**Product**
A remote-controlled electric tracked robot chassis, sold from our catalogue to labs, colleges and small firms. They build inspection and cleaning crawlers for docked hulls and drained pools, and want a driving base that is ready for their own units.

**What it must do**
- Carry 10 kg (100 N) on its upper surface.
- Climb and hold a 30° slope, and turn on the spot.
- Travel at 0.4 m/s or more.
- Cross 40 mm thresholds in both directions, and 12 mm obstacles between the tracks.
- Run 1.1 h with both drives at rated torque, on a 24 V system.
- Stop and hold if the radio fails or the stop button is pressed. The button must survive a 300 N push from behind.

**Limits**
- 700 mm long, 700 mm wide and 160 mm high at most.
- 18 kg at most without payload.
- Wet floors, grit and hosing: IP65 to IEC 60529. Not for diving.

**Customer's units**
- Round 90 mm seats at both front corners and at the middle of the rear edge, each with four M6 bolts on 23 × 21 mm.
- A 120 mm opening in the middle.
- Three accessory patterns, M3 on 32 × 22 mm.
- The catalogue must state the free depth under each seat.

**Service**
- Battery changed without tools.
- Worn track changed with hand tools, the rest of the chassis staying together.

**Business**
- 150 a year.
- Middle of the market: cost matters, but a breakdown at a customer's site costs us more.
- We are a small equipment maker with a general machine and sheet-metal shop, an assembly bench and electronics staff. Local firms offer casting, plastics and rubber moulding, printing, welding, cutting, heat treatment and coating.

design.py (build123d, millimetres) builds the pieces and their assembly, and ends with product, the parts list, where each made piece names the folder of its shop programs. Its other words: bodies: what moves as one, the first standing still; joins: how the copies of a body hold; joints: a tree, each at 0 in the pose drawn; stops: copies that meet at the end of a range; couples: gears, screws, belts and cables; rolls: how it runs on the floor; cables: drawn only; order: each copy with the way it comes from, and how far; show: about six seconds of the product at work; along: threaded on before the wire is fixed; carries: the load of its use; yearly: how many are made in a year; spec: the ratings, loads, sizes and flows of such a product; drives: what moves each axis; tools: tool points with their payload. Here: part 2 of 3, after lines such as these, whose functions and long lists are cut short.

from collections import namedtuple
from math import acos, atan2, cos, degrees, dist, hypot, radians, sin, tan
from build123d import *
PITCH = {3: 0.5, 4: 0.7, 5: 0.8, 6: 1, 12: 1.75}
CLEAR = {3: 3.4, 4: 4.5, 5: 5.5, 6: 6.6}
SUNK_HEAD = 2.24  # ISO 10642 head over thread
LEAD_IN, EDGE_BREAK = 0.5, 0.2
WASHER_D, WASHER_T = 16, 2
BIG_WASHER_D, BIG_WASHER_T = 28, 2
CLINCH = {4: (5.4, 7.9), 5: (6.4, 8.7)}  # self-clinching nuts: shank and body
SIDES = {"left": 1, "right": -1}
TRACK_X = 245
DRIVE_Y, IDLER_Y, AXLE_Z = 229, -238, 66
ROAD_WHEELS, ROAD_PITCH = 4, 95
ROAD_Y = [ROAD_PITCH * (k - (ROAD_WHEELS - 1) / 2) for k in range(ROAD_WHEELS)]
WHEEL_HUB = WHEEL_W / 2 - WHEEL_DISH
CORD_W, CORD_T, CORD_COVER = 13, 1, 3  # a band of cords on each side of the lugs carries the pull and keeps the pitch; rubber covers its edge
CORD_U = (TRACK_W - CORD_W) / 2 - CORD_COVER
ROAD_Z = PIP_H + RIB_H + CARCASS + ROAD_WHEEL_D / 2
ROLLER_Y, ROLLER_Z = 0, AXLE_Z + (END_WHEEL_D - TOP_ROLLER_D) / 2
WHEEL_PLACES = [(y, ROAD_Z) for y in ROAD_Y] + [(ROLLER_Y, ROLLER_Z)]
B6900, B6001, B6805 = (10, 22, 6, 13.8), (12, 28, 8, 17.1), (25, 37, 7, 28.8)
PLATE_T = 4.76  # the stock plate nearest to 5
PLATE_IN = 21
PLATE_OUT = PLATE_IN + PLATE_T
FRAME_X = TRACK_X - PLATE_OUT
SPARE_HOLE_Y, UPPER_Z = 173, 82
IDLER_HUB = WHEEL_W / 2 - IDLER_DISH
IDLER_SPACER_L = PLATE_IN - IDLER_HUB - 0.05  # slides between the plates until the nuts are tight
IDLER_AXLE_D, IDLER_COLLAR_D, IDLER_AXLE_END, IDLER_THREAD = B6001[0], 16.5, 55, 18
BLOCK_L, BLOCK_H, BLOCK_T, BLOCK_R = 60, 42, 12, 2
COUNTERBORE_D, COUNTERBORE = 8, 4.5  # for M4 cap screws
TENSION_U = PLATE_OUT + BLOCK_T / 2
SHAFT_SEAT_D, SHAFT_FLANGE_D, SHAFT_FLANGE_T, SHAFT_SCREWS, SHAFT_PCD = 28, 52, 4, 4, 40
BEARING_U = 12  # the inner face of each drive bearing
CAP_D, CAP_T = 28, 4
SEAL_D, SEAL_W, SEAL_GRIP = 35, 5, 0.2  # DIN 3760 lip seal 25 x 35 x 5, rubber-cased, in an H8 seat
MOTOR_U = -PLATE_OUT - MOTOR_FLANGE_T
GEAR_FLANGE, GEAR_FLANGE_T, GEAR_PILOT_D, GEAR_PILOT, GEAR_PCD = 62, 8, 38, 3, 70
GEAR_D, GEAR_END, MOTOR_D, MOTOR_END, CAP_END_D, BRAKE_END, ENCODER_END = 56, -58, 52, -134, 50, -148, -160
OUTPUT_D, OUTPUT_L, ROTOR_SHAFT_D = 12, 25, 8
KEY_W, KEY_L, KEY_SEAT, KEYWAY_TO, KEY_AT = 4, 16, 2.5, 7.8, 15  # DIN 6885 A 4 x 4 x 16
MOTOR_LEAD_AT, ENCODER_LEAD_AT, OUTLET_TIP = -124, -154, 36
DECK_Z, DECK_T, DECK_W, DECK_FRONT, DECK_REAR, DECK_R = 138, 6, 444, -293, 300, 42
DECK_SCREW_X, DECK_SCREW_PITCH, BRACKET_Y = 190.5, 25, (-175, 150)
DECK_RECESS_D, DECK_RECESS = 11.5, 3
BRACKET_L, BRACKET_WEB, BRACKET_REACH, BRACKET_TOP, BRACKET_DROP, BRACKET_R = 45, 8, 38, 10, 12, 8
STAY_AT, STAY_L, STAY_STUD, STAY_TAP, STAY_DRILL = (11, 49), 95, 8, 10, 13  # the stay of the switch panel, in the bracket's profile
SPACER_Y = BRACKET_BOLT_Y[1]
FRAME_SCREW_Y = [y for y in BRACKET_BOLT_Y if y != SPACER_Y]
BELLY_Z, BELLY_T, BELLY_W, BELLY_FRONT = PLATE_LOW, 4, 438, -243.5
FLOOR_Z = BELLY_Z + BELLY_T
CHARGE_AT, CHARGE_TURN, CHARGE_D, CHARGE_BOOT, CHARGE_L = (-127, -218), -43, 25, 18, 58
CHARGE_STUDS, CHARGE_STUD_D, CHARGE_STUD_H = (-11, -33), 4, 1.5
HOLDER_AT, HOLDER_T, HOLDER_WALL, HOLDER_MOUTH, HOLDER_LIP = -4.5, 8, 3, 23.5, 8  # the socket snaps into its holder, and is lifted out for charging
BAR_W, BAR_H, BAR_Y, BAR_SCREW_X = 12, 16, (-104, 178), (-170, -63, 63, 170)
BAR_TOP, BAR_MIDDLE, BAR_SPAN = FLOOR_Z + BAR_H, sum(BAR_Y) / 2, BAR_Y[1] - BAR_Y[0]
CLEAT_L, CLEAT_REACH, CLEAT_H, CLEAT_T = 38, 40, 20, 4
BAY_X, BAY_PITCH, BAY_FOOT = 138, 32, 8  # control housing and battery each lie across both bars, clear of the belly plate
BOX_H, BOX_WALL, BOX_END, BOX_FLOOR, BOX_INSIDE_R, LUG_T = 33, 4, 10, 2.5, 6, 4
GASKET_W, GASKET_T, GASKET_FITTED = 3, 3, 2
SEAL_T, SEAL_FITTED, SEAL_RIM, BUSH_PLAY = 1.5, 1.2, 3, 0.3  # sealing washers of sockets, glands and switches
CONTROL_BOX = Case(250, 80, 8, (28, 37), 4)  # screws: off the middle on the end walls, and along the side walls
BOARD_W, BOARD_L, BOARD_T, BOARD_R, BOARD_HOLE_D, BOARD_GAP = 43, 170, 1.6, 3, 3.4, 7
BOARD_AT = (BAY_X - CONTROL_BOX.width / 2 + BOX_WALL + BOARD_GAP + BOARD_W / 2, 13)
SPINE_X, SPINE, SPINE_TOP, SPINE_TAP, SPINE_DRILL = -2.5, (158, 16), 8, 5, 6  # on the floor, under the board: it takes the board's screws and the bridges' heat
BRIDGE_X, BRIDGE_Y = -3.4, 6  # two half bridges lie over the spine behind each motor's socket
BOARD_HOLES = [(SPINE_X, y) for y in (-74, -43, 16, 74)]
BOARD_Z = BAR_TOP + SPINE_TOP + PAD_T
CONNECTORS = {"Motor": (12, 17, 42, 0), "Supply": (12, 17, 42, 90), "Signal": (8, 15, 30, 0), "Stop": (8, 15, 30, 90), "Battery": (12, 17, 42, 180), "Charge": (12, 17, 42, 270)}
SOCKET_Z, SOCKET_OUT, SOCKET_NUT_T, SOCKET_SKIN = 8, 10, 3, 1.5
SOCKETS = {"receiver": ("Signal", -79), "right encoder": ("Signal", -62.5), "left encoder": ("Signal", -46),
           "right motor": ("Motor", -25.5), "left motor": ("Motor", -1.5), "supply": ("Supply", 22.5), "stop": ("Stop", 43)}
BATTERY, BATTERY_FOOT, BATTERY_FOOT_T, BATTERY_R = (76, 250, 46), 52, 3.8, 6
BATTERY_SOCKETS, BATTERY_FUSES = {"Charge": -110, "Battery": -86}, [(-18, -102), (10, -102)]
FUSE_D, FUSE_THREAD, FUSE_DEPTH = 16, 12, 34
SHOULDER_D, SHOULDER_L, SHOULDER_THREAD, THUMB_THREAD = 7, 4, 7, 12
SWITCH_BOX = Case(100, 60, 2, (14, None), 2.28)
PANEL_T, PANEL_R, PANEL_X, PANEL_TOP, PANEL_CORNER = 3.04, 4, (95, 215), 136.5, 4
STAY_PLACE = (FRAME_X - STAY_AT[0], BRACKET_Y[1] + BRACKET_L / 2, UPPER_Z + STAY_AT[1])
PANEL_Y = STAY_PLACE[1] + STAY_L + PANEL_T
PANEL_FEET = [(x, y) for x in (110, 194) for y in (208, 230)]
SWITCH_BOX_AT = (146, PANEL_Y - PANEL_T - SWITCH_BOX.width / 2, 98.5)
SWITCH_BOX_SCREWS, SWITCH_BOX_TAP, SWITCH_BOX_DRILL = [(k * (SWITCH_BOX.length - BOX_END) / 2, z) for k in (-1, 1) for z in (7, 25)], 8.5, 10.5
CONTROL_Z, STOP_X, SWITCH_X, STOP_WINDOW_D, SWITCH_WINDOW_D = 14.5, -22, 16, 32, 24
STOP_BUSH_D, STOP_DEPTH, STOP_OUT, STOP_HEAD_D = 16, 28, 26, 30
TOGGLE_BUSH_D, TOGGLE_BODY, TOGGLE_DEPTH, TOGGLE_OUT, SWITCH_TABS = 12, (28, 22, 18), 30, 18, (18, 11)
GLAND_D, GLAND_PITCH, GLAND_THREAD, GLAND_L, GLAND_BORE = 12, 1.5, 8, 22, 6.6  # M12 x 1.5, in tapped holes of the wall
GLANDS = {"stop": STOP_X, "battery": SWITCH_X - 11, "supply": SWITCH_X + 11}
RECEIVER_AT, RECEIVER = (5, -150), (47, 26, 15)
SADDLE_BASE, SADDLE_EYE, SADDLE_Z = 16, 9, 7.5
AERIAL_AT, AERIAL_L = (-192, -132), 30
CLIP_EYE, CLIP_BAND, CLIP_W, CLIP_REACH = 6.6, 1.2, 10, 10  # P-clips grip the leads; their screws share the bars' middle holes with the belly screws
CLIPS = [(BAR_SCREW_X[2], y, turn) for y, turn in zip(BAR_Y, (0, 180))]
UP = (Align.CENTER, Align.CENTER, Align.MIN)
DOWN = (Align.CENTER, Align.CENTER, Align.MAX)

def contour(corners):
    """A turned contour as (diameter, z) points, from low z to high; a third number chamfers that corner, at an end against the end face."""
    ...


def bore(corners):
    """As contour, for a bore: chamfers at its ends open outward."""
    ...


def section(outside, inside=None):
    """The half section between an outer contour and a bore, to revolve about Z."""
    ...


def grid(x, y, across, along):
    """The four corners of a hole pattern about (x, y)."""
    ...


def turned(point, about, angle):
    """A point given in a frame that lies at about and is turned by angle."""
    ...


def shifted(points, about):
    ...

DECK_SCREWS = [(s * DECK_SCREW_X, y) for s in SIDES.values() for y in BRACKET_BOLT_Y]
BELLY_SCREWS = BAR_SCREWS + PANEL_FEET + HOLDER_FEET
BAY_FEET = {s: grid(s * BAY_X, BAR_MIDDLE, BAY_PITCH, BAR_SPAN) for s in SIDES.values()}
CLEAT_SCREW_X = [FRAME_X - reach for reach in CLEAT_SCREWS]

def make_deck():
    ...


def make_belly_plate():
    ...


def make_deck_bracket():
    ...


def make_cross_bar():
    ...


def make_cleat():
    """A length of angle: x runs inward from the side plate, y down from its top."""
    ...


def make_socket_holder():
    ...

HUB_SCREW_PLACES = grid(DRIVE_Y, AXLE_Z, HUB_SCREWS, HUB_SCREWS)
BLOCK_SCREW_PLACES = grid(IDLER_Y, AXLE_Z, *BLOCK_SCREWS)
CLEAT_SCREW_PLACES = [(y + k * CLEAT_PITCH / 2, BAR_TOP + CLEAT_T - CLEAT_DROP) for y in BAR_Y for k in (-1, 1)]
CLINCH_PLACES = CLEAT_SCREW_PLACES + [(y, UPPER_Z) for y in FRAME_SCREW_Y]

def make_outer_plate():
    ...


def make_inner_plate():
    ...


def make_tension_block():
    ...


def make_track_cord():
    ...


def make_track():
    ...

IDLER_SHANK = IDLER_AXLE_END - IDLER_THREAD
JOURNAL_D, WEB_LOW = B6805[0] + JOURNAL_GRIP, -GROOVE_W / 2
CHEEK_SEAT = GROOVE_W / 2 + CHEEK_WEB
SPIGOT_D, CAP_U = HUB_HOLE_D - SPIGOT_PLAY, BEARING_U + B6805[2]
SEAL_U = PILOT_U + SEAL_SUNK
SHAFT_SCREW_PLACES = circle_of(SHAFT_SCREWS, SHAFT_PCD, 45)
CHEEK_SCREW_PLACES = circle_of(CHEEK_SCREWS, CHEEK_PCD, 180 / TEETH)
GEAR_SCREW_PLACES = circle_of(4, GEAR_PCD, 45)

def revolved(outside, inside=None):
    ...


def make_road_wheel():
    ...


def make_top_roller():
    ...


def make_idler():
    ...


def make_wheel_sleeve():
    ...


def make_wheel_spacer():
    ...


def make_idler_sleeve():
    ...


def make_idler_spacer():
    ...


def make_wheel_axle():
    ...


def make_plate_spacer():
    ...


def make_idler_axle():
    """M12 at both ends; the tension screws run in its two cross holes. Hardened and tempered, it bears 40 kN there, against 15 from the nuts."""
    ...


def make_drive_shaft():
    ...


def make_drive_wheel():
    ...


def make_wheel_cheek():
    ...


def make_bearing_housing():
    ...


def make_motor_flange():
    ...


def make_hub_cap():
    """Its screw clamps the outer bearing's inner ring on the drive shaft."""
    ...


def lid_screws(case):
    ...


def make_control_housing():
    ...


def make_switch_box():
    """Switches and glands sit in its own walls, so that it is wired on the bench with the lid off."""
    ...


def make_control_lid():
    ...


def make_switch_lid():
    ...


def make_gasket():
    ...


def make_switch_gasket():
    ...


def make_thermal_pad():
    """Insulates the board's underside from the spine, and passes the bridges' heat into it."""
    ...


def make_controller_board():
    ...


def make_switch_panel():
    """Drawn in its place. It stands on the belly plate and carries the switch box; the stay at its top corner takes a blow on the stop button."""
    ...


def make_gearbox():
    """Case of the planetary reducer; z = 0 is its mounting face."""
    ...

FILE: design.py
def make_gearbox_output():
    """Planet carrier and keyed output shaft."""
    low = GEAR_END + 5.1
    with BuildPart() as output:
        revolve(section(contour([(44, low), (44, -16.1), (OUTPUT_D, -16.1), (OUTPUT_D, OUTPUT_L, LEAD_IN)]), [(ROTOR_SHAFT_D + 0.4, low), (ROTOR_SHAFT_D + 0.4, -38), (0, -38), (0, OUTPUT_L)]), Axis.Z)
        with BuildSketch(Plane.YZ.offset(OUTPUT_D / 2 - KEY_SEAT)):
            with Locations((0, KEY_AT)):
                SlotOverall(KEY_L, KEY_W, rotation=90)
        extrude(amount=KEY_W, mode=Mode.SUBTRACT)
    return output.part


def make_key():
    with BuildPart() as key:
        with BuildSketch(Plane.YZ.offset(OUTPUT_D / 2 - KEY_SEAT)):
            SlotOverall(KEY_L, KEY_W, rotation=90)
        extrude(amount=KEY_W)
    return key.part


def can(d, low, high, inside, outlet=None):
    """A round part of the gearmotor, with a cable outlet (z, diameter) that points along x."""
    with BuildPart() as part:
        revolve(section(contour([(d, low, 1), (d, high)]), inside), Axis.Z)
        if outlet:
            with BuildSketch(Plane.YZ.offset(d / 2 - 2)):
                with Locations((0, outlet[0])):
                    RegularPolygon(outlet[1] / 2, 6, major_radius=False)
            extrude(amount=OUTLET_TIP - d / 2 + 2)
    return part.part


def make_motor_stator():
    hole = ROTOR_SHAFT_D + 0.1
    return can(MOTOR_D, MOTOR_END, GEAR_END, [(hole, MOTOR_END), (hole, MOTOR_END + 8), (37, MOTOR_END + 8), (37, GEAR_END - 8), (hole, GEAR_END - 8), (hole, GEAR_END)], (MOTOR_LEAD_AT, 12))


def make_motor_rotor():
    """Armature, with the sun pinion at one end, and brake hub and encoder magnet at the other."""
    d, low, high = ROTOR_SHAFT_D, MOTOR_END + 8.1, GEAR_END - 8.1
    return revolved([(d, ENCODER_END + 4), (d, low), (20, low), (20, low + 12), (36, low + 12), (36, high), (d, high), (d, -39)])


def make_brake():
    return can(CAP_END_D, BRAKE_END, MOTOR_END, [(ROTOR_SHAFT_D + 0.4, BRAKE_END), (ROTOR_SHAFT_D + 0.4, MOTOR_END)])


def make_encoder():
    return can(CAP_END_D, ENCODER_END, BRAKE_END, [(0, ENCODER_END), (0, ENCODER_END + 3), (ROTOR_SHAFT_D + 1, ENCODER_END + 3), (ROTOR_SHAFT_D + 1, BRAKE_END)], (ENCODER_LEAD_AT, 8))


def make_inner_ring(bearing):
    hole, _, width, between = bearing
    return revolved([(between, 0), (between, width)], bore([(hole, 0, 0.3), (hole, width, 0.3)]))


def make_outer_ring(bearing):
    _, d, width, between = bearing
    return revolved(contour([(d, 0, 0.3), (d, width, 0.3)]), [(between + 0.1, 0), (between + 0.1, width)])


def make_lip_seal():
    lip = B6805[0] - 0.3
    return revolved([(SEAL_D + SEAL_GRIP, 0), (SEAL_D + SEAL_GRIP, SEAL_W)], [(lip + 3, 0), (lip + 3, 1.5), (lip, 2.5), (lip + 2, SEAL_W)])


def battery_port(kind):
    """On the pack's inboard wall; z points out."""
    return Plane((BATTERY[0] / 2, BATTERY_SOCKETS[kind], BATTERY[2] / 2), x_dir=(0, 1, 0), z_dir=(1, 0, 0))


def make_battery():
    """7S3P pack in a sealed case; protection board, fuses and sockets lie in its front end. The slots of its rear foot slide under two shoulder screws."""
    with BuildPart() as battery:
        Box(*BATTERY, align=UP)
        fillet(battery.edges().filter_by(Axis.Y).group_by(Axis.Z)[-1], BATTERY_R)
        with BuildSketch():
            RectangleRounded(BATTERY_FOOT, BAR_SPAN + 2 * BAY_FOOT, 4)
            with Locations(*grid(0, 0, BAY_PITCH, BAR_SPAN)[:2]):
                Circle(CLEAR[5] / 2, mode=Mode.SUBTRACT)
            with Locations(*grid(0, 0, BAY_PITCH, BAR_SPAN + 2 * BAY_FOOT)[2:]):
                SlotCenterToCenter(2 * BAY_FOOT, SHOULDER_D + 0.4, rotation=90, mode=Mode.SUBTRACT)
        extrude(amount=BATTERY_FOOT_T)
        for kind in BATTERY_SOCKETS:
            with Locations(battery_port(kind)):
                add(socket_barrel(kind, 0))
        with Locations(*[(x, y, BATTERY[2]) for x, y in BATTERY_FUSES]):
            Hole(FUSE_D / 2, FUSE_DEPTH + 1)
    return battery.part


def make_charge_socket():
    """Capped in-line socket, with the two screws of its cable clamp on top; z runs from its clamp ring toward the cable."""
    d = CHARGE_D
    with BuildPart() as socket:
        revolve(section(contour([(d, -CHARGE_L, 2), (d, -42), (d - 3, -42), (d - 3, -40), (d, -40), (d, -24), (d - 2, -24), (d - 2, -23), (d, -23), (d, 0, 1), (18, 0), (11, CHARGE_BOOT)])), Axis.Z)
        with Locations(*[Location((0, 0, z), (-90, 0, 0)) for z in CHARGE_STUDS]):
            Cylinder(CHARGE_STUD_D / 2, d / 2 + CHARGE_STUD_H, align=UP)
    return socket.part


def make_cable_saddle():
    with BuildPart() as saddle:
        Box(SADDLE_BASE, SADDLE_BASE, 2, align=UP)
        with BuildSketch(Plane.YZ):
            with Locations((0, SADDLE_Z)):
                Circle(SADDLE_EYE / 2 + 1.5)
                Circle(SADDLE_EYE / 2, mode=Mode.SUBTRACT)
        extrude(amount=2, both=True)
    return saddle.part


def make_cable_clip():
    """The screw is at the origin, the eye toward +y."""
    with BuildPart() as clip:
        with BuildSketch(Plane.YZ):
            with Locations((-CLIP_W / 2, 0)):
                Rectangle(CLIP_REACH + CLIP_W / 2, 2 * CLIP_BAND, align=(Align.MIN, Align.MIN))
            with Locations((CLIP_REACH, CLIP_BAND + CLIP_EYE / 2)):
                Circle(CLIP_EYE / 2 + CLIP_BAND)
                Circle(CLIP_EYE / 2, mode=Mode.SUBTRACT)
        extrude(amount=CLIP_W / 2, both=True)
        Hole(CLEAR[4] / 2)
    return clip.part


def make_half_bridge():
    """TO-263 with seven leads, which point along x."""
    with BuildPart() as chip:
        Box(9.25, 10, 4.4, align=UP)
        with Locations((-5.2, 0)):
            Box(1.3, 9, 1.3, align=UP)
        with Locations((7, 0)), GridLocations(0, 1.27, 1, 7):
            Box(5, 0.6, 0.5, align=UP)
    return chip.part


def make_receiver():
    with BuildPart() as receiver:
        Box(*RECEIVER, align=UP)
        fillet(receiver.edges().filter_by(Axis.Z), 2)
    return receiver.part


def make_aerial():
    return revolved(contour([(SADDLE_EYE, -AERIAL_L / 2, 1), (SADDLE_EYE, AERIAL_L / 2, 1)]))


def keyed_nose(kind, less):
    """The room for a plug's nose in its socket, drawn less inside it; a flat keys each kind."""
    thread, _, _, key = CONNECTORS[kind]
    r = thread / 2 - SOCKET_SKIN - less
    with BuildPart() as nose:
        with BuildSketch(Plane.XY.offset(SOCKET_OUT)):
            Circle(r)
            with PolarLocations(r, 1, key):
                Rectangle(1.6, thread, mode=Mode.SUBTRACT)
        extrude(amount=SOCKET_NUT_T - SOCKET_OUT + less)
    return nose.part


def socket_barrel(kind, root):
    with BuildPart() as barrel:
        revolve(section(contour([(CONNECTORS[kind][0], root), (CONNECTORS[kind][0], SOCKET_OUT, LEAD_IN)])), Axis.Z)
        add(keyed_nose(kind, 0), mode=Mode.SUBTRACT)
    return barrel.part


def make_socket(kind):
    """Angled socket whose reflow pins end inside the board; z = 0 is the wall's outer face, y is up."""
    thread, depth, _, _ = CONNECTORS[kind]
    shoulder, wide = -BOX_WALL - SEAL_FITTED, thread + SEAL_RIM
    with BuildPart() as socket:
        add(socket_barrel(kind, shoulder))
        with Locations((0, -SOCKET_Z, shoulder)):
            Box(wide, SOCKET_Z + wide / 2, depth, align=(Align.CENTER, Align.MIN, Align.MAX))
    return socket.part


def make_plug(kind):
    thread, _, length, _ = CONNECTORS[kind]
    low, nut = SOCKET_NUT_T + 0.5, thread + 2.5
    with BuildPart() as plug:
        revolve(section(contour([(nut, low, LEAD_IN), (nut, low + 11, LEAD_IN), (thread, low + 11), (thread + 1, low + 0.7 * length), (0.7 * thread, low + length)]),
                        [(thread, low), (thread, SOCKET_OUT), (0, SOCKET_OUT), (0, low + length)]), Axis.Z)
        add(keyed_nose(kind, 0.1))
    return plug.part


def make_gland():
    with BuildPart() as gland:
        revolve(section([(GLAND_D, -GLAND_THREAD), (GLAND_D, 5.5), (16.7, 5.5), (16.7, 17), (GLAND_D, GLAND_L)]), Axis.Z)
        with BuildSketch():
            RegularPolygon(15 / 2, 6, major_radius=False, rotation=30)
        extrude(amount=3.5)
        Hole(GLAND_BORE / 2)
    return gland.part


def make_stop_button():
    """z = 0 is the seat of its collar."""
    d, head = STOP_BUSH_D, STOP_HEAD_D
    return revolved([(10, -STOP_DEPTH), (10, 6 - STOP_DEPTH), (d - 2, 6 - STOP_DEPTH), (d - 2, -12), (d, -12), (d, 0), (20, 0), (20, 5), (14, 5),
                     (14, STOP_OUT - 11), (head, STOP_OUT - 11), (head, STOP_OUT - 5), (head - 6, STOP_OUT - 1.5), (12, STOP_OUT)])


def make_fuse_holder():
    """A sealed screw cap that carries its fuse."""
    return revolved([(6.3, -FUSE_DEPTH), (6.3, -FUSE_THREAD), (FUSE_D, -FUSE_THREAD), (FUSE_D, 0), (20, 0), (20, 3), (16, 3), (15, 12)])


def make_main_switch():
    """z = 0 is the wall's outer face."""
    with BuildPart() as switch:
        revolve(section([(TOGGLE_BUSH_D, -BOX_WALL), (TOGGLE_BUSH_D, 6), (4, 6), (5, TOGGLE_OUT - 1), (3, TOGGLE_OUT)]), Axis.Z)
        with Locations((0, 0, -BOX_WALL)):
            Box(*TOGGLE_BODY, align=DOWN)
        with Locations(*[(x, y, -BOX_WALL - TOGGLE_BODY[2]) for x, y in grid(0, 0, *SWITCH_TABS)]):
            Box(0.8, 6.3, TOGGLE_DEPTH - BOX_WALL - TOGGLE_BODY[2], align=DOWN)
    return switch.part


def make_switch_boot():
    """The switch's nut, with a rubber hood over the lever."""
    top = TOGGLE_OUT - SEAL_FITTED + 0.2
    with BuildPart() as boot:
        add(hexagon(15, 5))
        revolve(section([(14, 5), (8, 10), (7.5, top), (5, top + 1.2)]), Axis.Z)
        revolve(section([(TOGGLE_BUSH_D, 0), (TOGGLE_BUSH_D, 5), (5.4, 9), (5.4, top)]), Axis.Z, mode=Mode.SUBTRACT)
    return boot.part


# ==== Standard fasteners: a screw's origin is under its head (on top of it for a sunk screw), its shank points to -z

def socket_screw(outside, key, top):
    with BuildPart() as screw:
        revolve(section(contour(outside)), Axis.Z)
        with BuildSketch(Plane.XY.offset(top)):
            RegularPolygon(key / 2, 6, major_radius=False)
        extrude(amount=-0.6 * key, mode=Mode.SUBTRACT)
    return screw.part


def make_cap_screw(d, length):
    head, key = {4: (7, 3), 5: (8.5, 4)}[d]
    return socket_screw([(d, -length, d / 10), (d, 0), (head, 0), (head, d, d / 10)], key, d)


def make_button_screw(d, length):
    head, key = {3: (5.7, 2), 4: (7.6, 2.5), 5: (9.5, 3), 6: (10.5, 4)}[d]
    high = 0.55 * d
    with BuildPart() as screw:
        with BuildSketch(Plane.XZ):
            with BuildLine():
                Polyline((0.7 * key, high), (0, high), (0, -length), (0.4 * d, -length), (d / 2, d / 10 - length), (d / 2, 0), (head / 2, 0), (head / 2, 0.4))
                RadiusArc((head / 2, 0.4), (0.7 * key, high), -0.55 * head)
            make_face()
        revolve(axis=Axis.Z)
        with BuildSketch(Plane.XY.offset(high)):
            RegularPolygon(key / 2, 6, major_radius=False)
        extrude(amount=-0.5 * key, mode=Mode.SUBTRACT)
    return screw.part


def make_sunk_screw(d, length):
    return socket_screw([(d, -length, d / 10), (d, -(SUNK_HEAD - 1) * d / 2), (SUNK_HEAD * d, 0)], {3: 2, 4: 2.5}[d], 0)


def hexagon(flats, high):
    """A hexagon with chamfered corners, standing on z = 0."""
    corners, drop = flats / cos(radians(30)), flats / 16
    with BuildPart() as part:
        with BuildSketch():
            RegularPolygon(flats / 2, 6, major_radius=False)
        extrude(amount=high)
        revolve(section([(flats - 0.1, 0), (corners + 0.1, drop), (corners + 0.1, high - drop), (flats - 0.1, high)]), Axis.Z, mode=Mode.INTERSECT)
    return part.part


def make_hex_bolt(length):
    with BuildPart() as bolt:
        add(hexagon(10, 4))
        revolve(section(contour([(6, -length, 0.6), (6, 0)])), Axis.Z)
    return bolt.part


def make_nut(d, flats, high, with_insert=0):
    with BuildPart() as nut:
        add(hexagon(flats, high))
        if with_insert:
            revolve(section([(0.94 * flats, high), (0.94 * flats, (high + with_insert) / 2), (0.8 * flats, with_insert)]), Axis.Z)
        Hole(d / 2)
    return nut.part


def make_clinch_nut(d):
    shank, body = CLINCH[d]
    return revolved([(shank, -0.9), (shank, 0), (body, 0), (body, 2)], [(d, -0.9), (d, 2)])


def make_shoulder_screw():
    """DIN 923; its origin is under the shoulder."""
    with BuildPart() as screw:
        revolve(section(contour([(5, -SHOULDER_THREAD, LEAD_IN), (5, 0), (SHOULDER_D, 0), (SHOULDER_D, SHOULDER_L), (11, SHOULDER_L), (11, SHOULDER_L + 2.7, LEAD_IN)])), Axis.Z)
        with Locations((0, 0, SHOULDER_L + 2.7)):
            Box(1.2, 12, 1.3, align=DOWN, mode=Mode.SUBTRACT)
    return screw.part


def make_thumb_screw():
    """DIN 464."""
    return revolved(contour([(5, -THUMB_THREAD, LEAD_IN), (5, 0), (10, 0), (10, 7.5), (20, 7.5, LEAD_IN), (20, 11.5, LEAD_IN)]))


def make_stay():
    """Hexagon spacer with a stud at z = 0 and a tapped far end."""
    with BuildPart() as stay:
        add(hexagon(8, STAY_L))
        revolve(section(contour([(5, -STAY_STUD, LEAD_IN), (5, 0)])), Axis.Z)
        with Locations((0, 0, STAY_L)):
            Hole(5 / 2, STAY_DRILL)
    return stay.part


def make_washer(hole, d, thick):
    return revolved([(d, 0), (d, thick)], [(hole, 0), (hole, thick)])


def make_sealing_washer(hole):
    return make_washer(hole, hole + SEAL_RIM, SEAL_T)


# ==== Places

def at(s, y, z, u=0, way=1):
    """On the track frame of side s: z points outward (inward if way is -1) and x forward."""
    return Location(Plane((s * (TRACK_X + u), y, z), x_dir=(0, -1, 0), z_dir=(s * way, 0, 0)))


def on_drive(s, u=0, way=1, place=(0, 0)):
    return at(s, DRIVE_Y, AXLE_Z, u) * Location((*place, 0), (0 if way > 0 else 180, 0, 0))


def upright(x):
    """For pieces drawn flat in the chassis' y and z."""
    return Location(Plane.YZ.offset(x))


def from_below(x, y):
    return Location((x, y, BELLY_Z), (180, 0, 0))


CONTROL_PLACE, SWITCH_PLACE, BATTERY_PLACE = Location((BAY_X, BAR_MIDDLE, BAR_TOP), (0, 0, 90)), Location(SWITCH_BOX_AT), Location((-BAY_X, BAR_MIDDLE, BAR_TOP))
CHARGE_PLACE = Location(Plane((*CHARGE_AT, FLOOR_Z + HOLDER_WALL + CHARGE_D / 2), x_dir=(*turned((0, 1), (0, 0), CHARGE_TURN), 0), z_dir=(*turned((1, 0), (0, 0), CHARGE_TURN), 0)))


def on_switch_box(x, wall=1, out=0, z=CONTROL_Z):
    """On the outer face of its rear wall (of its front wall if wall is -1); z points out."""
    return SWITCH_PLACE * Location((x, wall * (SWITCH_BOX.width / 2 + out), z), (-90 * wall, 0, 0))


def on_housing(name, out=0):
    """On the control housing's inboard wall, on that socket's axis; z points out and y up."""
    return Location(Plane((BAY_X - CONTROL_BOX.width / 2 - out, BOARD_AT[1] + SOCKETS[name][1], BOARD_Z + BOARD_T + SOCKET_Z), x_dir=(0, -1, 0), z_dir=(-1, 0, 0)))


def on_battery(kind):
    return BATTERY_PLACE * Location(battery_port(kind))


def sockets_of(*kinds):
    return [name for name, socket in SOCKETS.items() if socket[0] in kinds]


POWER_SOCKETS, SMALL_SOCKETS = sockets_of("Motor", "Supply"), sockets_of("Signal", "Stop")

if __name__ == "__main__":
    sides, ways = list(SIDES.values()), (1, -1)
    wheels = [(s, y, z) for s in sides for y, z in WHEEL_PLACES]
    bolted = [(s, y, z, way) for s in sides for y, z in WHEEL_PLACES for way in ways] + [(s, SPACER_Y, UPPER_Z, 1) for s in sides]
    tensioners = [(s, way) for s in sides for way in ways]
    bracket, bar, outer_plate, inner_plate, block, track = make_deck_bracket(), make_cross_bar(), make_outer_plate(), make_inner_plate(), make_tension_block(), make_track()
    road_wheel, top_roller, wheel_axle, wheel_sleeve, wheel_spacer, plate_spacer = make_road_wheel(), make_top_roller(), make_wheel_axle(), make_wheel_sleeve(), make_wheel_spacer(), make_plate_spacer()
    idler, idler_axle, idler_sleeve, idler_spacer = make_idler(), make_idler_axle(), make_idler_sleeve(), make_idler_spacer()
    drive_shaft, drive_wheel, cheek, housing, motor_flange, hub_cap = make_drive_shaft(), make_drive_wheel(), make_wheel_cheek(), make_bearing_housing(), make_motor_flange(), make_hub_cap()
    gearbox, output, stator, rotor, brake, encoder, key, seal = make_gearbox(), make_gearbox_output(), make_motor_stator(), make_motor_rotor(), make_brake(), make_encoder(), make_key(), make_lip_seal()
    inner_ring, outer_ring = ({b: make(b) for b in (B6900, B6001, B6805)} for make in (make_inner_ring, make_outer_ring))
    socket, plug = ({kind: make(kind) for kind in CONNECTORS} for make in (make_socket, make_plug))
    cap_4x10, cap_4x12, cap_4x20, cap_5x12, cap_5x16 = make_cap_screw(4, 10), make_cap_screw(4, 12), make_cap_screw(4, 20), make_cap_screw(5, 12), make_cap_screw(5, 16)
    button_3x6, button_3x10, button_4x8, button_4x10 = make_button_screw(3, 6), make_button_screw(3, 10), make_button_screw(4, 8), make_button_screw(4, 10)
    button_5x12, button_5x16, button_5x45 = make_button_screw(5, 12), make_button_screw(5, 16), make_button_screw(5, 45)
    sunk_4x12, bolt_6x12, bolt_6x20, shoulder_screw, thumb_screw = make_sunk_screw(4, 12), make_hex_bolt(12), make_hex_bolt(20), make_shoulder_screw(), make_thumb_screw()
    clinch_4, clinch_5, nut_12 = make_clinch_nut(4), make_clinch_nut(5), make_nut(12, 18, 10.8, 14.4)
    washer_6, washer_12 = make_washer(6.4, WASHER_D, WASHER_T), make_washer(13, BIG_WASHER_D, BIG_WASHER_T)
    seal_8, seal_12, socket_nut_8, socket_nut_12 = make_sealing_washer(8), make_sealing_washer(12), make_nut(8, 10, SOCKET_NUT_T), make_nut(12, 15, SOCKET_NUT_T)
    gland, fuse_holder, half_bridge = make_gland(), make_fuse_holder(), make_half_bridge()
    cleat, cord, clip = make_cleat(), make_track_cord(), make_cable_clip()
    lids = [place * Location((*p, BOX_H + case.lid)) for place, case in ((CONTROL_PLACE, CONTROL_BOX), (SWITCH_PLACE, SWITCH_BOX)) for p in lid_screws(case)]
    squeezed = SEAL_FITTED - SEAL_T

    assembly = Compound(children=[
        Location((0, 0, BELLY_Z)) * make_belly_plate(),  # Belly plate-1
        Location((0, 0, DECK_Z)) * make_deck(),  # Deck-1
        *[Location((0, y, BAR_TOP - BAR_H / 2)) * bar for y in BAR_Y],  # Cross bar
        *[from_below(*p) * sunk_4x12 for p in BELLY_SCREWS],  # Belly screw
        *[Location(Plane((s * FRAME_X, y, BAR_TOP + CLEAT_T), x_dir=(-s, 0, 0), z_dir=(0, -s, 0))) * cleat for s in sides for y in BAR_Y],  # Cleat
        *[Location((s * x, y, BAR_TOP + CLEAT_T)) * cap_5x12 for s in sides for y in BAR_Y for x in CLEAT_SCREW_X],  # Bar screw
        *[Location(Plane((s * FRAME_X, y, UPPER_Z), x_dir=(-s, 0, 0), z_dir=(0, s, 0))) * bracket for s in sides for y in BRACKET_Y],  # Deck bracket
        *[Location((*p, DECK_Z + DECK_T - DECK_RECESS)) * button_5x12 for p in DECK_SCREWS],  # Deck screw

        *[upright(s * (TRACK_X - PLATE_IN - PLATE_T / 2) - PLATE_T / 2) * inner_plate for s in sides],  # Inner plate
        *[upright(s * (TRACK_X + PLATE_IN + PLATE_T / 2) - PLATE_T / 2) * outer_plate for s in sides],  # Outer plate
        *[upright(s * TRACK_X) * track for s in sides],  # Track
        *[upright(s * (TRACK_X + way * CORD_U)) * cord for s, way in tensioners],  # Track cord
        *[at(s, y, z, -PLATE_IN) * clinch_5 for s in sides for y, z in CLINCH_PLACES],  # Frame nut
        *[at(s, y, z, -PLATE_OUT - CLEAT_T, -1) * cap_5x12 for s in sides for y, z in CLEAT_SCREW_PLACES],  # Cleat screw
        *[at(s, y, UPPER_Z, -PLATE_OUT - BRACKET_WEB, -1) * button_5x16 for s in sides for y in FRAME_SCREW_Y],  # Frame screw
        *[at(s, SPACER_Y, UPPER_Z) * plate_spacer for s in sides],  # Plate spacer
        *[at(s, SPACER_Y, UPPER_Z, -PLATE_OUT - BRACKET_WEB, -1) * washer_6 for s in sides],  # Bracket washer
        *[at(s, SPACER_Y, UPPER_Z, -PLATE_OUT - BRACKET_WEB - WASHER_T, -1) * bolt_6x20 for s in sides],  # Bracket bolt

        *[at(s, y, ROAD_Z) * road_wheel for s in sides for y in ROAD_Y],  # Road wheel
        *[at(s, ROLLER_Y, ROLLER_Z) * top_roller for s in sides],  # Top roller
        *[at(s, y, z) * wheel_axle for s, y, z in wheels],  # Wheel axle
        *[at(s, y, z) * wheel_sleeve for s, y, z in wheels],  # Wheel sleeve
        *[at(s, y, z, (PLATE_IN + WHEEL_HUB) / 2) * wheel_spacer for s, y, z in wheels],  # Wheel spacer
        *[at(s, y, z, way * WHEEL_HUB, -way) * inner_ring[B6900] for s, y, z in wheels for way in ways],  # Wheel bearing inner ring
        *[at(s, y, z, way * WHEEL_HUB, -way) * outer_ring[B6900] for s, y, z in wheels for way in ways],  # Wheel bearing outer ring
        *[at(s, y, z, way * PLATE_OUT, way) * washer_6 for s, y, z, way in bolted],  # Axle washer
        *[at(s, y, z, way * (PLATE_OUT + WASHER_T), way) * bolt_6x12 for s, y, z, way in bolted],  # Axle bolt

        *[at(s, IDLER_Y, AXLE_Z) * idler for s in sides],  # Idler
        *[at(s, IDLER_Y, AXLE_Z) * idler_axle for s in sides],  # Idler axle
        *[at(s, IDLER_Y, AXLE_Z) * idler_sleeve for s in sides],  # Idler sleeve
        *[at(s, IDLER_Y, AXLE_Z, way * (IDLER_HUB + IDLER_SPACER_L / 2), -way) * idler_spacer for s, way in tensioners],  # Idler spacer
        *[at(s, IDLER_Y, AXLE_Z, way * IDLER_HUB, -way) * inner_ring[B6001] for s, way in tensioners],  # Idler bearing inner ring
        *[at(s, IDLER_Y, AXLE_Z, way * IDLER_HUB, -way) * outer_ring[B6001] for s, way in tensioners],  # Idler bearing outer ring
        *[at(s, IDLER_Y, AXLE_Z, way * PLATE_OUT, way) * block for s, way in tensioners],  # Tension block
        *[at(s, y, z, way * (PLATE_OUT + BLOCK_T - COUNTERBORE), way) * cap_4x12 for s, way in tensioners for y, z in BLOCK_SCREW_PLACES],  # Block screw
        *[at(s, IDLER_Y - BLOCK_L / 2, AXLE_Z, way * TENSION_U) * Rot(0, 90, 0) * button_5x45 for s, way in tensioners],  # Tension screw
        *[at(s, IDLER_Y, AXLE_Z, way * (PLATE_OUT + BLOCK_T), way) * washer_12 for s, way in tensioners],  # Idler washer
        *[at(s, IDLER_Y, AXLE_Z, way * (PLATE_OUT + BLOCK_T + BIG_WASHER_T), way) * nut_12 for s, way in tensioners],  # Idler nut

        *[on_drive(s) * drive_shaft for s in sides],  # Drive shaft
        *[on_drive(s) * drive_wheel for s in sides],  # Drive wheel
        *[on_drive(s) * cheek for s in sides],  # Wheel cheek
        *[on_drive(s, WEB_LOW - SHAFT_FLANGE_T, -1, p) * sunk_4x12 for s in sides for p in SHAFT_SCREW_PLACES],  # Shaft screw
        *[on_drive(s, CHEEK_SEAT, 1, p) * cap_4x10 for s in sides for p in CHEEK_SCREW_PLACES],  # Cheek screw
        *[on_drive(s) * hub_cap for s in sides],  # Hub cap

        *[on_drive(s, CAP_U + CAP_T) * sunk_4x12 for s in sides],  # Hub cap screw
        *[on_drive(s, 0, way) * housing for s, way in tensioners],  # Bearing housing
        *[on_drive(s, way * BEARING_U, way) * inner_ring[B6805] for s, way in tensioners],  # Drive bearing inner ring
        *[on_drive(s, way * BEARING_U, way) * outer_ring[B6805] for s, way in tensioners],  # Drive bearing outer ring
        *[at(s, y, z, PLATE_OUT) * cap_4x12 for s in sides for y, z in HUB_SCREW_PLACES],  # Hub screw
        *[on_drive(s) * motor_flange for s in sides],  # Motor flange
        *[on_drive(s, SEAL_U) * seal for s in sides],  # Lip seal
        *[at(s, y, z, MOTOR_U + COUNTERBORE, -1) * cap_4x20 for s in sides for y, z in HUB_SCREW_PLACES],  # Flange screw
        *[on_drive(s, MOTOR_U) * gearbox for s in sides],  # Gearbox
        *[on_drive(s, MOTOR_U) * output for s in sides],  # Gearbox output
        *[on_drive(s, MOTOR_U) * stator for s in sides],  # Motor stator
        *[on_drive(s, MOTOR_U) * rotor for s in sides],  # Motor rotor
        *[on_drive(s, MOTOR_U) * brake for s in sides],  # Motor brake
        *[on_drive(s, MOTOR_U) * encoder for s in sides],  # Motor encoder
        *[on_drive(s, MOTOR_U + KEY_AT) * key for s in sides],  # Key
        *[on_drive(s, MOTOR_U - GEAR_FLANGE_T, -1, p) * cap_5x16 for s in sides for p in GEAR_SCREW_PLACES],  # Motor screw

        CONTROL_PLACE * make_control_housing(),  # Control housing-1
        CONTROL_PLACE * Location((0, 0, BOX_H - GASKET_T)) * make_gasket(),  # Gasket-1
        CONTROL_PLACE * Location((0, 0, BOX_H)) * make_control_lid(),  # Control lid-1
        *[place * button_3x10 for place in lids],  # Lid screw
        *[Location((*p, BAR_TOP + LUG_T)) * cap_5x12 for p in BAY_FEET[1]],  # Housing screw
        CONTROL_PLACE * Location((0, 0, SPINE_TOP)) * make_thermal_pad(),  # Thermal pad-1
        Location((*BOARD_AT, BOARD_Z)) * make_controller_board(),  # Controller board-1
        *[Location((*p, BOARD_Z + BOARD_T)) * button_3x6 for p in shifted(BOARD_HOLES, BOARD_AT)],  # Board screw
        *[Location((*turned((BRIDGE_X, SOCKETS[name][1] + way * BRIDGE_Y), BOARD_AT, 0), BOARD_Z + BOARD_T)) * half_bridge for name in sockets_of("Motor") for way in ways],  # Half bridge
        *[on_housing(name) * socket["Motor"] for name in sockets_of("Motor")],  # Motor socket
        *[on_housing(name) * plug["Motor"] for name in sockets_of("Motor")],  # Motor plug
        *[on_housing(name) * socket["Signal"] for name in sockets_of("Signal")],  # Signal socket
        *[on_housing(name) * plug["Signal"] for name in sockets_of("Signal")],  # Signal plug
        on_housing("supply") * socket["Supply"],  # Supply socket-1
        on_housing("supply") * plug["Supply"],  # Supply plug-1
        on_housing("stop") * socket["Stop"],  # Stop socket-1
        on_housing("stop") * plug["Stop"],  # Stop plug-1
        *[on_housing(name, -BOX_WALL - SEAL_T) * seal_12 for name in POWER_SOCKETS],  # Socket seal
        *[on_housing(name, -BOX_WALL - SEAL_T) * seal_8 for name in SMALL_SOCKETS],  # Small socket seal
        *[on_housing(name) * socket_nut_12 for name in POWER_SOCKETS],  # Socket nut
        *[on_housing(name) * socket_nut_8 for name in SMALL_SOCKETS],  # Small socket nut

        BATTERY_PLACE * make_battery(),  # Battery-1
        BATTERY_PLACE * Location((*BATTERY_FUSES[0], BATTERY[2])) * fuse_holder,  # Charge fuse holder-1
        BATTERY_PLACE * Location((*BATTERY_FUSES[1], BATTERY[2])) * fuse_holder,  # Fuse holder-1
        on_battery("Battery") * plug["Battery"],  # Battery plug-1
        on_battery("Charge") * plug["Charge"],  # Charge plug-1
        *[Location((*p, BAR_TOP + BATTERY_FOOT_T)) * thumb_screw for p in BAY_FEET[-1][:2]],  # Thumb screw
        *[Location((*p, BAR_TOP)) * shoulder_screw for p in BAY_FEET[-1][2:]],  # Shoulder screw

        make_switch_panel(),  # Switch panel-1
        *[Location((*p, FLOOR_Z + PANEL_T)) * clinch_4 for p in PANEL_FEET],  # Panel nut
        Location(STAY_PLACE, (-90, 0, 0)) * make_stay(),  # Panel stay-1
        Location((STAY_PLACE[0], PANEL_Y, STAY_PLACE[2]), (-90, 0, 0)) * button_5x12,  # Stay screw-1
        SWITCH_PLACE * make_switch_box(),  # Switch box-1
        SWITCH_PLACE * Location((0, 0, BOX_H - GASKET_T)) * make_switch_gasket(),  # Switch gasket-1
        SWITCH_PLACE * Location((0, 0, BOX_H)) * make_switch_lid(),  # Switch lid-1
        *[on_switch_box(x, 1, PANEL_T, z) * button_4x10 for x, z in SWITCH_BOX_SCREWS],  # Box screw
        on_switch_box(STOP_X, 1, SEAL_FITTED) * make_stop_button(),  # Stop button-1
        on_switch_box(STOP_X, 1, squeezed) * make_sealing_washer(STOP_BUSH_D),  # Stop seal-1
        on_switch_box(STOP_X, 1, -BOX_WALL) * Rot(180, 0, 0) * make_nut(STOP_BUSH_D, 19, 4),  # Bush nut-1
        on_switch_box(SWITCH_X) * make_main_switch(),  # Main switch-1
        on_switch_box(SWITCH_X, 1, squeezed) * seal_12,  # Switch seal-1
        on_switch_box(SWITCH_X, 1, SEAL_FITTED) * make_switch_boot(),  # Switch boot-1
        *[on_switch_box(x, -1, SEAL_FITTED) * gland for x in GLANDS.values()],  # Gland
        *[on_switch_box(x, -1, squeezed) * seal_12 for x in GLANDS.values()],  # Gland seal

        Location((*RECEIVER_AT, FLOOR_Z)) * make_receiver(),  # Receiver-1
        CHARGE_PLACE * make_charge_socket(),  # Charge socket-1
        CHARGE_PLACE * Location((0, 0, HOLDER_AT)) * make_socket_holder(),  # Socket holder-1
        *[Location((x, y, BAR_TOP), (0, 0, turn)) * clip for x, y, turn in CLIPS],  # Cable clip
        *[Location((x, y, BAR_TOP + 2 * CLIP_BAND)) * button_4x8 for x, y, _ in CLIPS],  # Clip screw
        Location((*AERIAL_AT, FLOOR_Z)) * make_cable_saddle(),  # Cable saddle-1
        Location((*AERIAL_AT, FLOOR_Z + SADDLE_Z), (0, 90, 0)) * make_aerial(),  # Aerial-1
    ])

# ==== Product

def copies(name, count):
    return [f"{name}-{k + 1}" for k in range(count)]


def of_side(name, side, each=1):
    """The copies of a piece on one track frame, where each side has so many."""
    return copies(name, 2 * each)[each * list(SIDES).index(side):][:each]


def cable(d, finish, *corners):
    """A lead on the frame that runs from corner to corner, and rounds each as widely as its legs allow, or to the radius that a fourth number gives."""
    points = [Vector(*tuple(c)[:3]) for c in corners]
    ways = [(b - a).normalized() for a, b in zip(points, points[1:])]
    bends = [0, *(tan(radians(a.get_angle(b)) / 2) for a, b in zip(ways, ways[1:])), 0]
    radii = [0.98 * (b - a).length / max(p + q, 0.01) for a, b, p, q in zip(points, points[1:], bends, bends[1:])]
    through = [(points[0], ways[0])]
    for k in range(1, len(points) - 1):
        cut = bends[k] * min(radii[k - 1], radii[k], *tuple(corners[k])[3:])
        through += [(points[k] - ways[k - 1] * cut, ways[k - 1]), (points[k] + ways[k] * cut, ways[k])]
    return {"d": d, "finish": finish, "through": [["frame", list(p), list(way)] for p, way in [*through, (points[-1], ways[-1])]]}


def into_plug(place, kind, approach):
    """The last corners of a lead: approach behind its plug, and the plug's tail."""
    return [(place * Pos(0, 0, SOCKET_NUT_T + 0.5 + CONNECTORS[kind][2] + run)).position for run in (approach, 0)]


def into(name, approach):
    return into_plug(on_housing(name), SOCKETS[name][0], approach)


def outlet(s, z, ahead):
    """The first corners of a lead that leaves a gearmotor."""
    return [(on_drive(s, MOTOR_U + z) * Pos(OUTLET_TIP + run, 0, 0)).position for run in (0, ahead)]


def terminal(gland, x, depth, ahead):
    """The first corners of a lead that leaves the terminals of a switch through its gland."""
    return [on_switch_box(x, 1, -depth).position, on_switch_box(GLANDS[gland], -1, -GLAND_THREAD - 4).position, (*on_switch_box(GLANDS[gland], -1, SEAL_FITTED + GLAND_L + ahead).position, 0.7 * ahead)]


def into_aerial(across):
    return [(AERIAL_AT[0] + AERIAL_L / 2 + run, AERIAL_AT[1] + across, FLOOR_Z + SADDLE_Z) for run in (16, 0)]


def wheel_names(side):
    return [f"{side} road wheel {k + 1}" for k in range(ROAD_WHEELS)] + [f"{side} top roller"]


def wheel_copies(side):
    """Wheel, axle, sleeve, spacer, inner rings and outer rings of each road wheel and the top roller."""
    count = len(WHEEL_PLACES)
    pairs = lambda name: zip(of_side(name, side, 2 * count)[::2], of_side(name, side, 2 * count)[1::2])
    return list(zip(of_side("Road wheel", side, ROAD_WHEELS) + of_side("Top roller", side), *(of_side(name, side, count) for name in ("Wheel axle", "Wheel sleeve", "Wheel spacer")),
                    pairs("Wheel bearing inner ring"), pairs("Wheel bearing outer ring")))


def put(what, way=None, travel=30):
    step = {"put": [what] if isinstance(what, str) else list(what)}
    return step | {"from": list(way), "travel": travel} if way else step


def group(name, steps, way, travel):
    return [{"group": name, "steps": steps}, put("@" + name, way, travel)]


def female(d, pitch, end, start=0, place=Location(), male=False):
    return [{"male": male, "d": d, "pitch": pitch, "from": list((place * Pos(0, 0, start)).position), "to": list((place * Pos(0, 0, end)).position)}]


def male(d, pitch, start, end, place=Location()):
    return female(d, pitch, end, start, place, True)


def made(name, material, finish):
    return {name: {"folder": name.lower().replace(" ", "_"), "material": material, "finish": finish}}


def standard(name, designation):
    return {name: {"bought": designation, "finish": "stainless steel"}}


def unit(name, designation, material, finish, grams, **more):
    return {name: {"bought": designation, "material": material, "finish": finish, "grams": grams, **more}}


ABOVE, BELOW, AHEAD, BEHIND = (0, 0, 1), (0, 0, -1), (0, -1, 0), (0, 1, 0)
ALUMINIUM, SHEET, STAINLESS, ACETAL, LAMINATE = "aluminium 6061-T6", "aluminium 5052-H32", "stainless steel 303", "acetal (POM)", "phenolic laminate"
BLACK, BLACK_PLASTIC = "black anodised", "black plastic"
GEARMOTOR = "planetary gearbox 46:1 with DC motor 24 V 60 W, power-off brake 24 V 5 W 0.4 N m and Hall encoder, enclosed to IP65"
CONNECTOR_NAMES = {"Motor": "M12 T-coded, 4 poles, 12 A", "Supply": "M12 L-coded, 4 poles, 16 A", "Signal": "M8 A-coded, 4 poles, 3 A", "Stop": "M8 B-coded, 3 A",
                   "Battery": "M12, 2 poles, 16 A", "Charge": "M12, 2 poles, 5 A"}
BOARD_KINDS = [kind for kind in CONNECTORS if sockets_of(kind)]
CONNECTOR_GRAMS = {12: 14, 8: 6}

pieces = {
    **made("Deck", LAMINATE, "#8f9092 plastic"), **made("Belly plate", LAMINATE, "#1c1d1f plastic"), **made("Track", "rubber NR", "black rubber"),
    **{k: v for name in ("Outer plate", "Inner plate", "Plate spacer", "Tension block", "Deck bracket", "Cross bar", "Cleat", "Drive wheel", "Wheel cheek", "Bearing housing", "Motor flange", "Control housing", "Switch box") for k, v in made(name, ALUMINIUM, BLACK).items()},
    **{k: v for name in ("Hub cap", "Wheel sleeve", "Wheel spacer", "Idler sleeve", "Idler spacer") for k, v in made(name, ALUMINIUM, "aluminium").items()},
    **{k: v for name in ("Drive shaft", "Wheel axle") for k, v in made(name, STAINLESS, "stainless steel").items()}, **made("Idler axle", "stainless steel 420", "stainless steel"),
    **{k: v for name in ("Road wheel", "Top roller", "Idler", "Socket holder") for k, v in made(name, ACETAL, BLACK_PLASTIC).items()},
    **{k: v for name in ("Switch panel", "Control lid", "Switch lid") for k, v in made(name, SHEET, BLACK).items()},
    **made("Gasket", "foam", "black foam"), **made("Switch gasket", "foam", "black foam"), **made("Thermal pad", "silicone", "grey rubber"), **made("Controller board", "FR4", "green plastic"),

    **unit("Gearbox", GEARMOTOR, "steel", "steel", 380), **unit("Gearbox output", GEARMOTOR, "steel", "steel", 170),
    **unit("Motor stator", GEARMOTOR, "steel", "black paint", 330), **unit("Motor rotor", GEARMOTOR, "steel", "copper", 190),
    **unit("Motor brake", GEARMOTOR, "steel", "zinc steel", 110), **unit("Motor encoder", GEARMOTOR, "ABS", BLACK_PLASTIC, 20),
    **unit("Key", "parallel key DIN 6885 A 4 x 4 x 16", "steel", "steel", 1.9), **unit("Lip seal", "radial shaft seal 25 x 35 x 5 NBR", "rubber NBR", "black rubber", 4),
    **{f"{name} bearing {ring} ring": {"bought": f"BEARING {size}", "finish": finish} for name, size in (("Wheel", 6900), ("Idler", 6001), ("Drive", 6805)) for ring, finish in (("inner", "steel"), ("outer", "blackened steel"))},
    **unit("Battery", "lithium-ion battery pack 7S3P 24 V 10.5 Ah in a sealed case IP67, with protection board, thermistor and a fuse for each socket", "ABS", BLACK_PLASTIC, 1400,
           threads=[*(t for kind in BATTERY_SOCKETS for t in male(CONNECTORS[kind][0], 1, 0, SOCKET_OUT, Location(battery_port(kind)))),
                    *(t for place in BATTERY_FUSES for t in female(FUSE_D, 1, -FUSE_THREAD - 2, 0, Location((*place, BATTERY[2]))))]),
    **{k: v for name, amps in (("Fuse holder", 15), ("Charge fuse holder", 4))
       for k, v in unit(name, f"sealed fuse holder cap 6.3 x 32 with {amps} A fuse", "bakelite", BLACK_PLASTIC, 10, threads=male(FUSE_D, 1, 0, -FUSE_THREAD)).items()},
    **unit("Half bridge", "half bridge chip BTN8982TA, 40 V 50 A, TO-263-7", "bakelite", BLACK_PLASTIC, 1.5),
    **unit("Charge socket", "in-line charge socket IP68, 2 poles, 5 A, with cap", "PA6", BLACK_PLASTIC, 30),
    **unit("Cable saddle", "self-adhesive cable clip 16 x 16", "PA6", BLACK_PLASTIC, 1),
    **unit("Receiver", "potted radio receiver 2.4 GHz, 6 channels, 5 V 0.2 W", "ABS", BLACK_PLASTIC, 15), **unit("Aerial", "twin-feed antenna 2.4 GHz in a sleeve 9 x 30", "ABS", BLACK_PLASTIC, 3),
    **unit("Stop button", "latching emergency stop button 16 mm IP67, 2 NC, 24 V 3 A", "PA6", "red plastic", 25, threads=male(STOP_BUSH_D, 1, 0, -12)),
    **unit("Main switch", "toggle switch, 2 poles, 24 V 20 A", "bakelite", "chrome", 35, threads=male(TOGGLE_BUSH_D, 0.75, 6, -BOX_WALL)),
    **unit("Bush nut", "panel nut M16 x 1", "brass", "nickel", 4, threads=female(STOP_BUSH_D, 1, 4)),
    **unit("Switch boot", "panel nut M12 x 0.75 with sealing hood for a toggle switch", "brass", "black rubber", 3, threads=female(TOGGLE_BUSH_D, 0.75, 5)),
    **{k: v for name, d in (("Socket nut", 12), ("Small socket nut", 8)) for k, v in unit(name, f"panel nut M{d} x 1", "brass", "nickel", d / 8, threads=female(d, 1, SOCKET_NUT_T)).items()},
    "Gland": {"bought": "GLAND M12", "finish": BLACK_PLASTIC},
    **{k: v for name, d in (("Gland seal", GLAND_D), ("Switch seal", TOGGLE_BUSH_D), ("Stop seal", STOP_BUSH_D), ("Socket seal", 12), ("Small socket seal", 8))
       for k, v in unit(name, f"sealing washer {d} x {d + SEAL_RIM} x {SEAL_T} EPDM", "rubber EPDM", "black rubber", 0.1).items()},
    **unit("Track cord", f"endless band of aramid cords {CORD_W} x {CORD_T} x 1292, skim-coated with rubber", "fabric", "black rubber", 18),
    **unit("Cable clip", "P-clip for 7 mm cable, hole 4.5", "PA6", BLACK_PLASTIC, 0.8),
    **unit("Panel stay", f"hexagon spacer M5 x {STAY_L}, male and female, 8 across flats", "steel", "blackened steel", 53, threads=male(5, PITCH[5], 0, -STAY_STUD) + female(5, PITCH[5], STAY_L, STAY_L - STAY_DRILL)),
    **{k: v for kind in BOARD_KINDS for k, v in unit(f"{kind} socket", f"keyed board socket IP67 {CONNECTOR_NAMES[kind]}", "PA6", "nickel", CONNECTOR_GRAMS[CONNECTORS[kind][0]],
                                                     threads=male(CONNECTORS[kind][0], 1, -BOX_WALL, SOCKET_OUT)).items()},
    **{k: v for kind, (thread, *_) in CONNECTORS.items() for k, v in unit(f"{kind} plug", f"keyed cable plug IP67 {CONNECTOR_NAMES[kind]}", "PA6", BLACK_PLASTIC, CONNECTOR_GRAMS[thread],
                                                                         threads=female(thread, 1, SOCKET_OUT, SOCKET_NUT_T + 0.5)).items()},

    **unit("Shoulder screw", "shoulder screw DIN 923 M5 x 4", "stainless steel", "stainless steel", 4, threads=male(5, PITCH[5], 0, -SHOULDER_THREAD)),
    **unit("Thumb screw", "knurled thumb screw DIN 464 M5 x 12", "stainless steel", "stainless steel", 16, threads=male(5, PITCH[5], 0, -THUMB_THREAD)),
    **standard("Stay screw", "ISO7380 M5x12"), **standard("Clip screw", "ISO7380 M4x8"), **standard("Box screw", "ISO7380 M4x10"), **standard("Lid screw", "ISO7380 M3x10"),
    **standard("Belly screw", "ISO10642 M4x12"), **standard("Panel nut", "CLINCH M4"), **standard("Housing screw", "ISO4762 M5x12"), **standard("Bar screw", "ISO4762 M5x12"),
    **standard("Deck screw", "ISO7380 M5x12"), **standard("Frame screw", "ISO7380 M5x16"), **standard("Cleat screw", "ISO4762 M5x12"), **standard("Frame nut", "CLINCH M5"),
    **standard("Bracket bolt", "ISO4017 M6x20"), **standard("Axle bolt", "ISO4017 M6x12"), **standard("Block screw", "ISO4762 M4x12"),
    **standard("Tension screw", "ISO7380 M5x45"), **standard("Idler nut", "ISO7040 M12"), **standard("Shaft screw", "ISO10642 M4x12"),
    **standard("Cheek screw", "ISO4762 M4x10"), **standard("Hub cap screw", "ISO10642 M4x12"), **standard("Hub screw", "ISO4762 M4x12"),
    **standard("Flange screw", "ISO4762 M4x20"), **standard("Motor screw", "ISO4762 M5x16"), **standard("Board screw", "ISO7380 M3x6"),
    **unit("Axle washer", "washer 6.4 x 16 x 2", "stainless steel", "stainless steel", 2.7), **unit("Bracket washer", "washer 6.4 x 16 x 2", "stainless steel", "stainless steel", 2.7),
    **unit("Idler washer", "washer 13 x 28 x 2", "stainless steel", "stainless steel", 7.6),
}
pieces["Idler axle"]["threads"] = [t for k in (-1, 1) for t in male(IDLER_AXLE_D, PITCH[12], k * IDLER_AXLE_END, k * IDLER_SHANK)]

bodies, joints, couples, stops, drives = {"frame": ["Belly plate-1"]}, [], [], [], []
board_sockets = [copy for kind in BOARD_KINDS for copy in copies(f"{kind} socket", len(sockets_of(kind)))]
half_bridges = copies("Half bridge", 2 * len(SIDES))
joins = [["Receiver-1", "Belly plate-1", "glue"], ["Cable saddle-1", "Belly plate-1", "glue"],
         ["Charge socket-1", "Socket holder-1", "snap"], ["Aerial-1", "Cable saddle-1", "clamp"],
         *[[nut, "Switch panel-1", "press"] for nut in copies("Panel nut", len(PANEL_FEET))],
         *[[copy, "Controller board-1", "solder"] for copy in board_sockets + half_bridges]]
INBOARD, OUTBOARD = (-1, 0, 0), (1, 0, 0)  # of the left side
lid_copies, belly_screws = copies("Lid screw", len(lid_screws(CONTROL_BOX) + lid_screws(SWITCH_BOX))), copies("Belly screw", len(BELLY_SCREWS))
from_the_room = lambda run: {"path": [[0, run, 0], [0, 0, 50]]}

# The switch box is wired on the bench: its three leads pass their glands with the free ends, and have their plugs outside
switch_steps = [
    put("Switch box-1"), put("Main switch-1") | from_the_room(-TOGGLE_OUT - BOX_WALL - 1), put(["Switch seal-1", "Stop seal-1"], BEHIND), put(["Switch boot-1", "Stop button-1"], BEHIND, 40),
    put("Bush nut-1") | from_the_room(-STOP_DEPTH), put(copies("Gland seal", len(GLANDS)), AHEAD), put(copies("Gland", len(GLANDS)), AHEAD),
    put("Switch gasket-1", ABOVE), put("Switch lid-1", ABOVE), put(lid_copies[len(lid_screws(CONTROL_BOX)):], ABOVE)]
order = [put("Belly plate-1"), put([*copies("Cross bar", 2), "Socket holder-1"], ABOVE),
         *group("panel", [put("Switch panel-1"), put(copies("Panel nut", len(PANEL_FEET)), ABOVE)], ABOVE, 30), put(belly_screws, BELOW),
         *group("switches", switch_steps, AHEAD, 40), put(copies("Box screw", len(SWITCH_BOX_SCREWS)), BEHIND)]
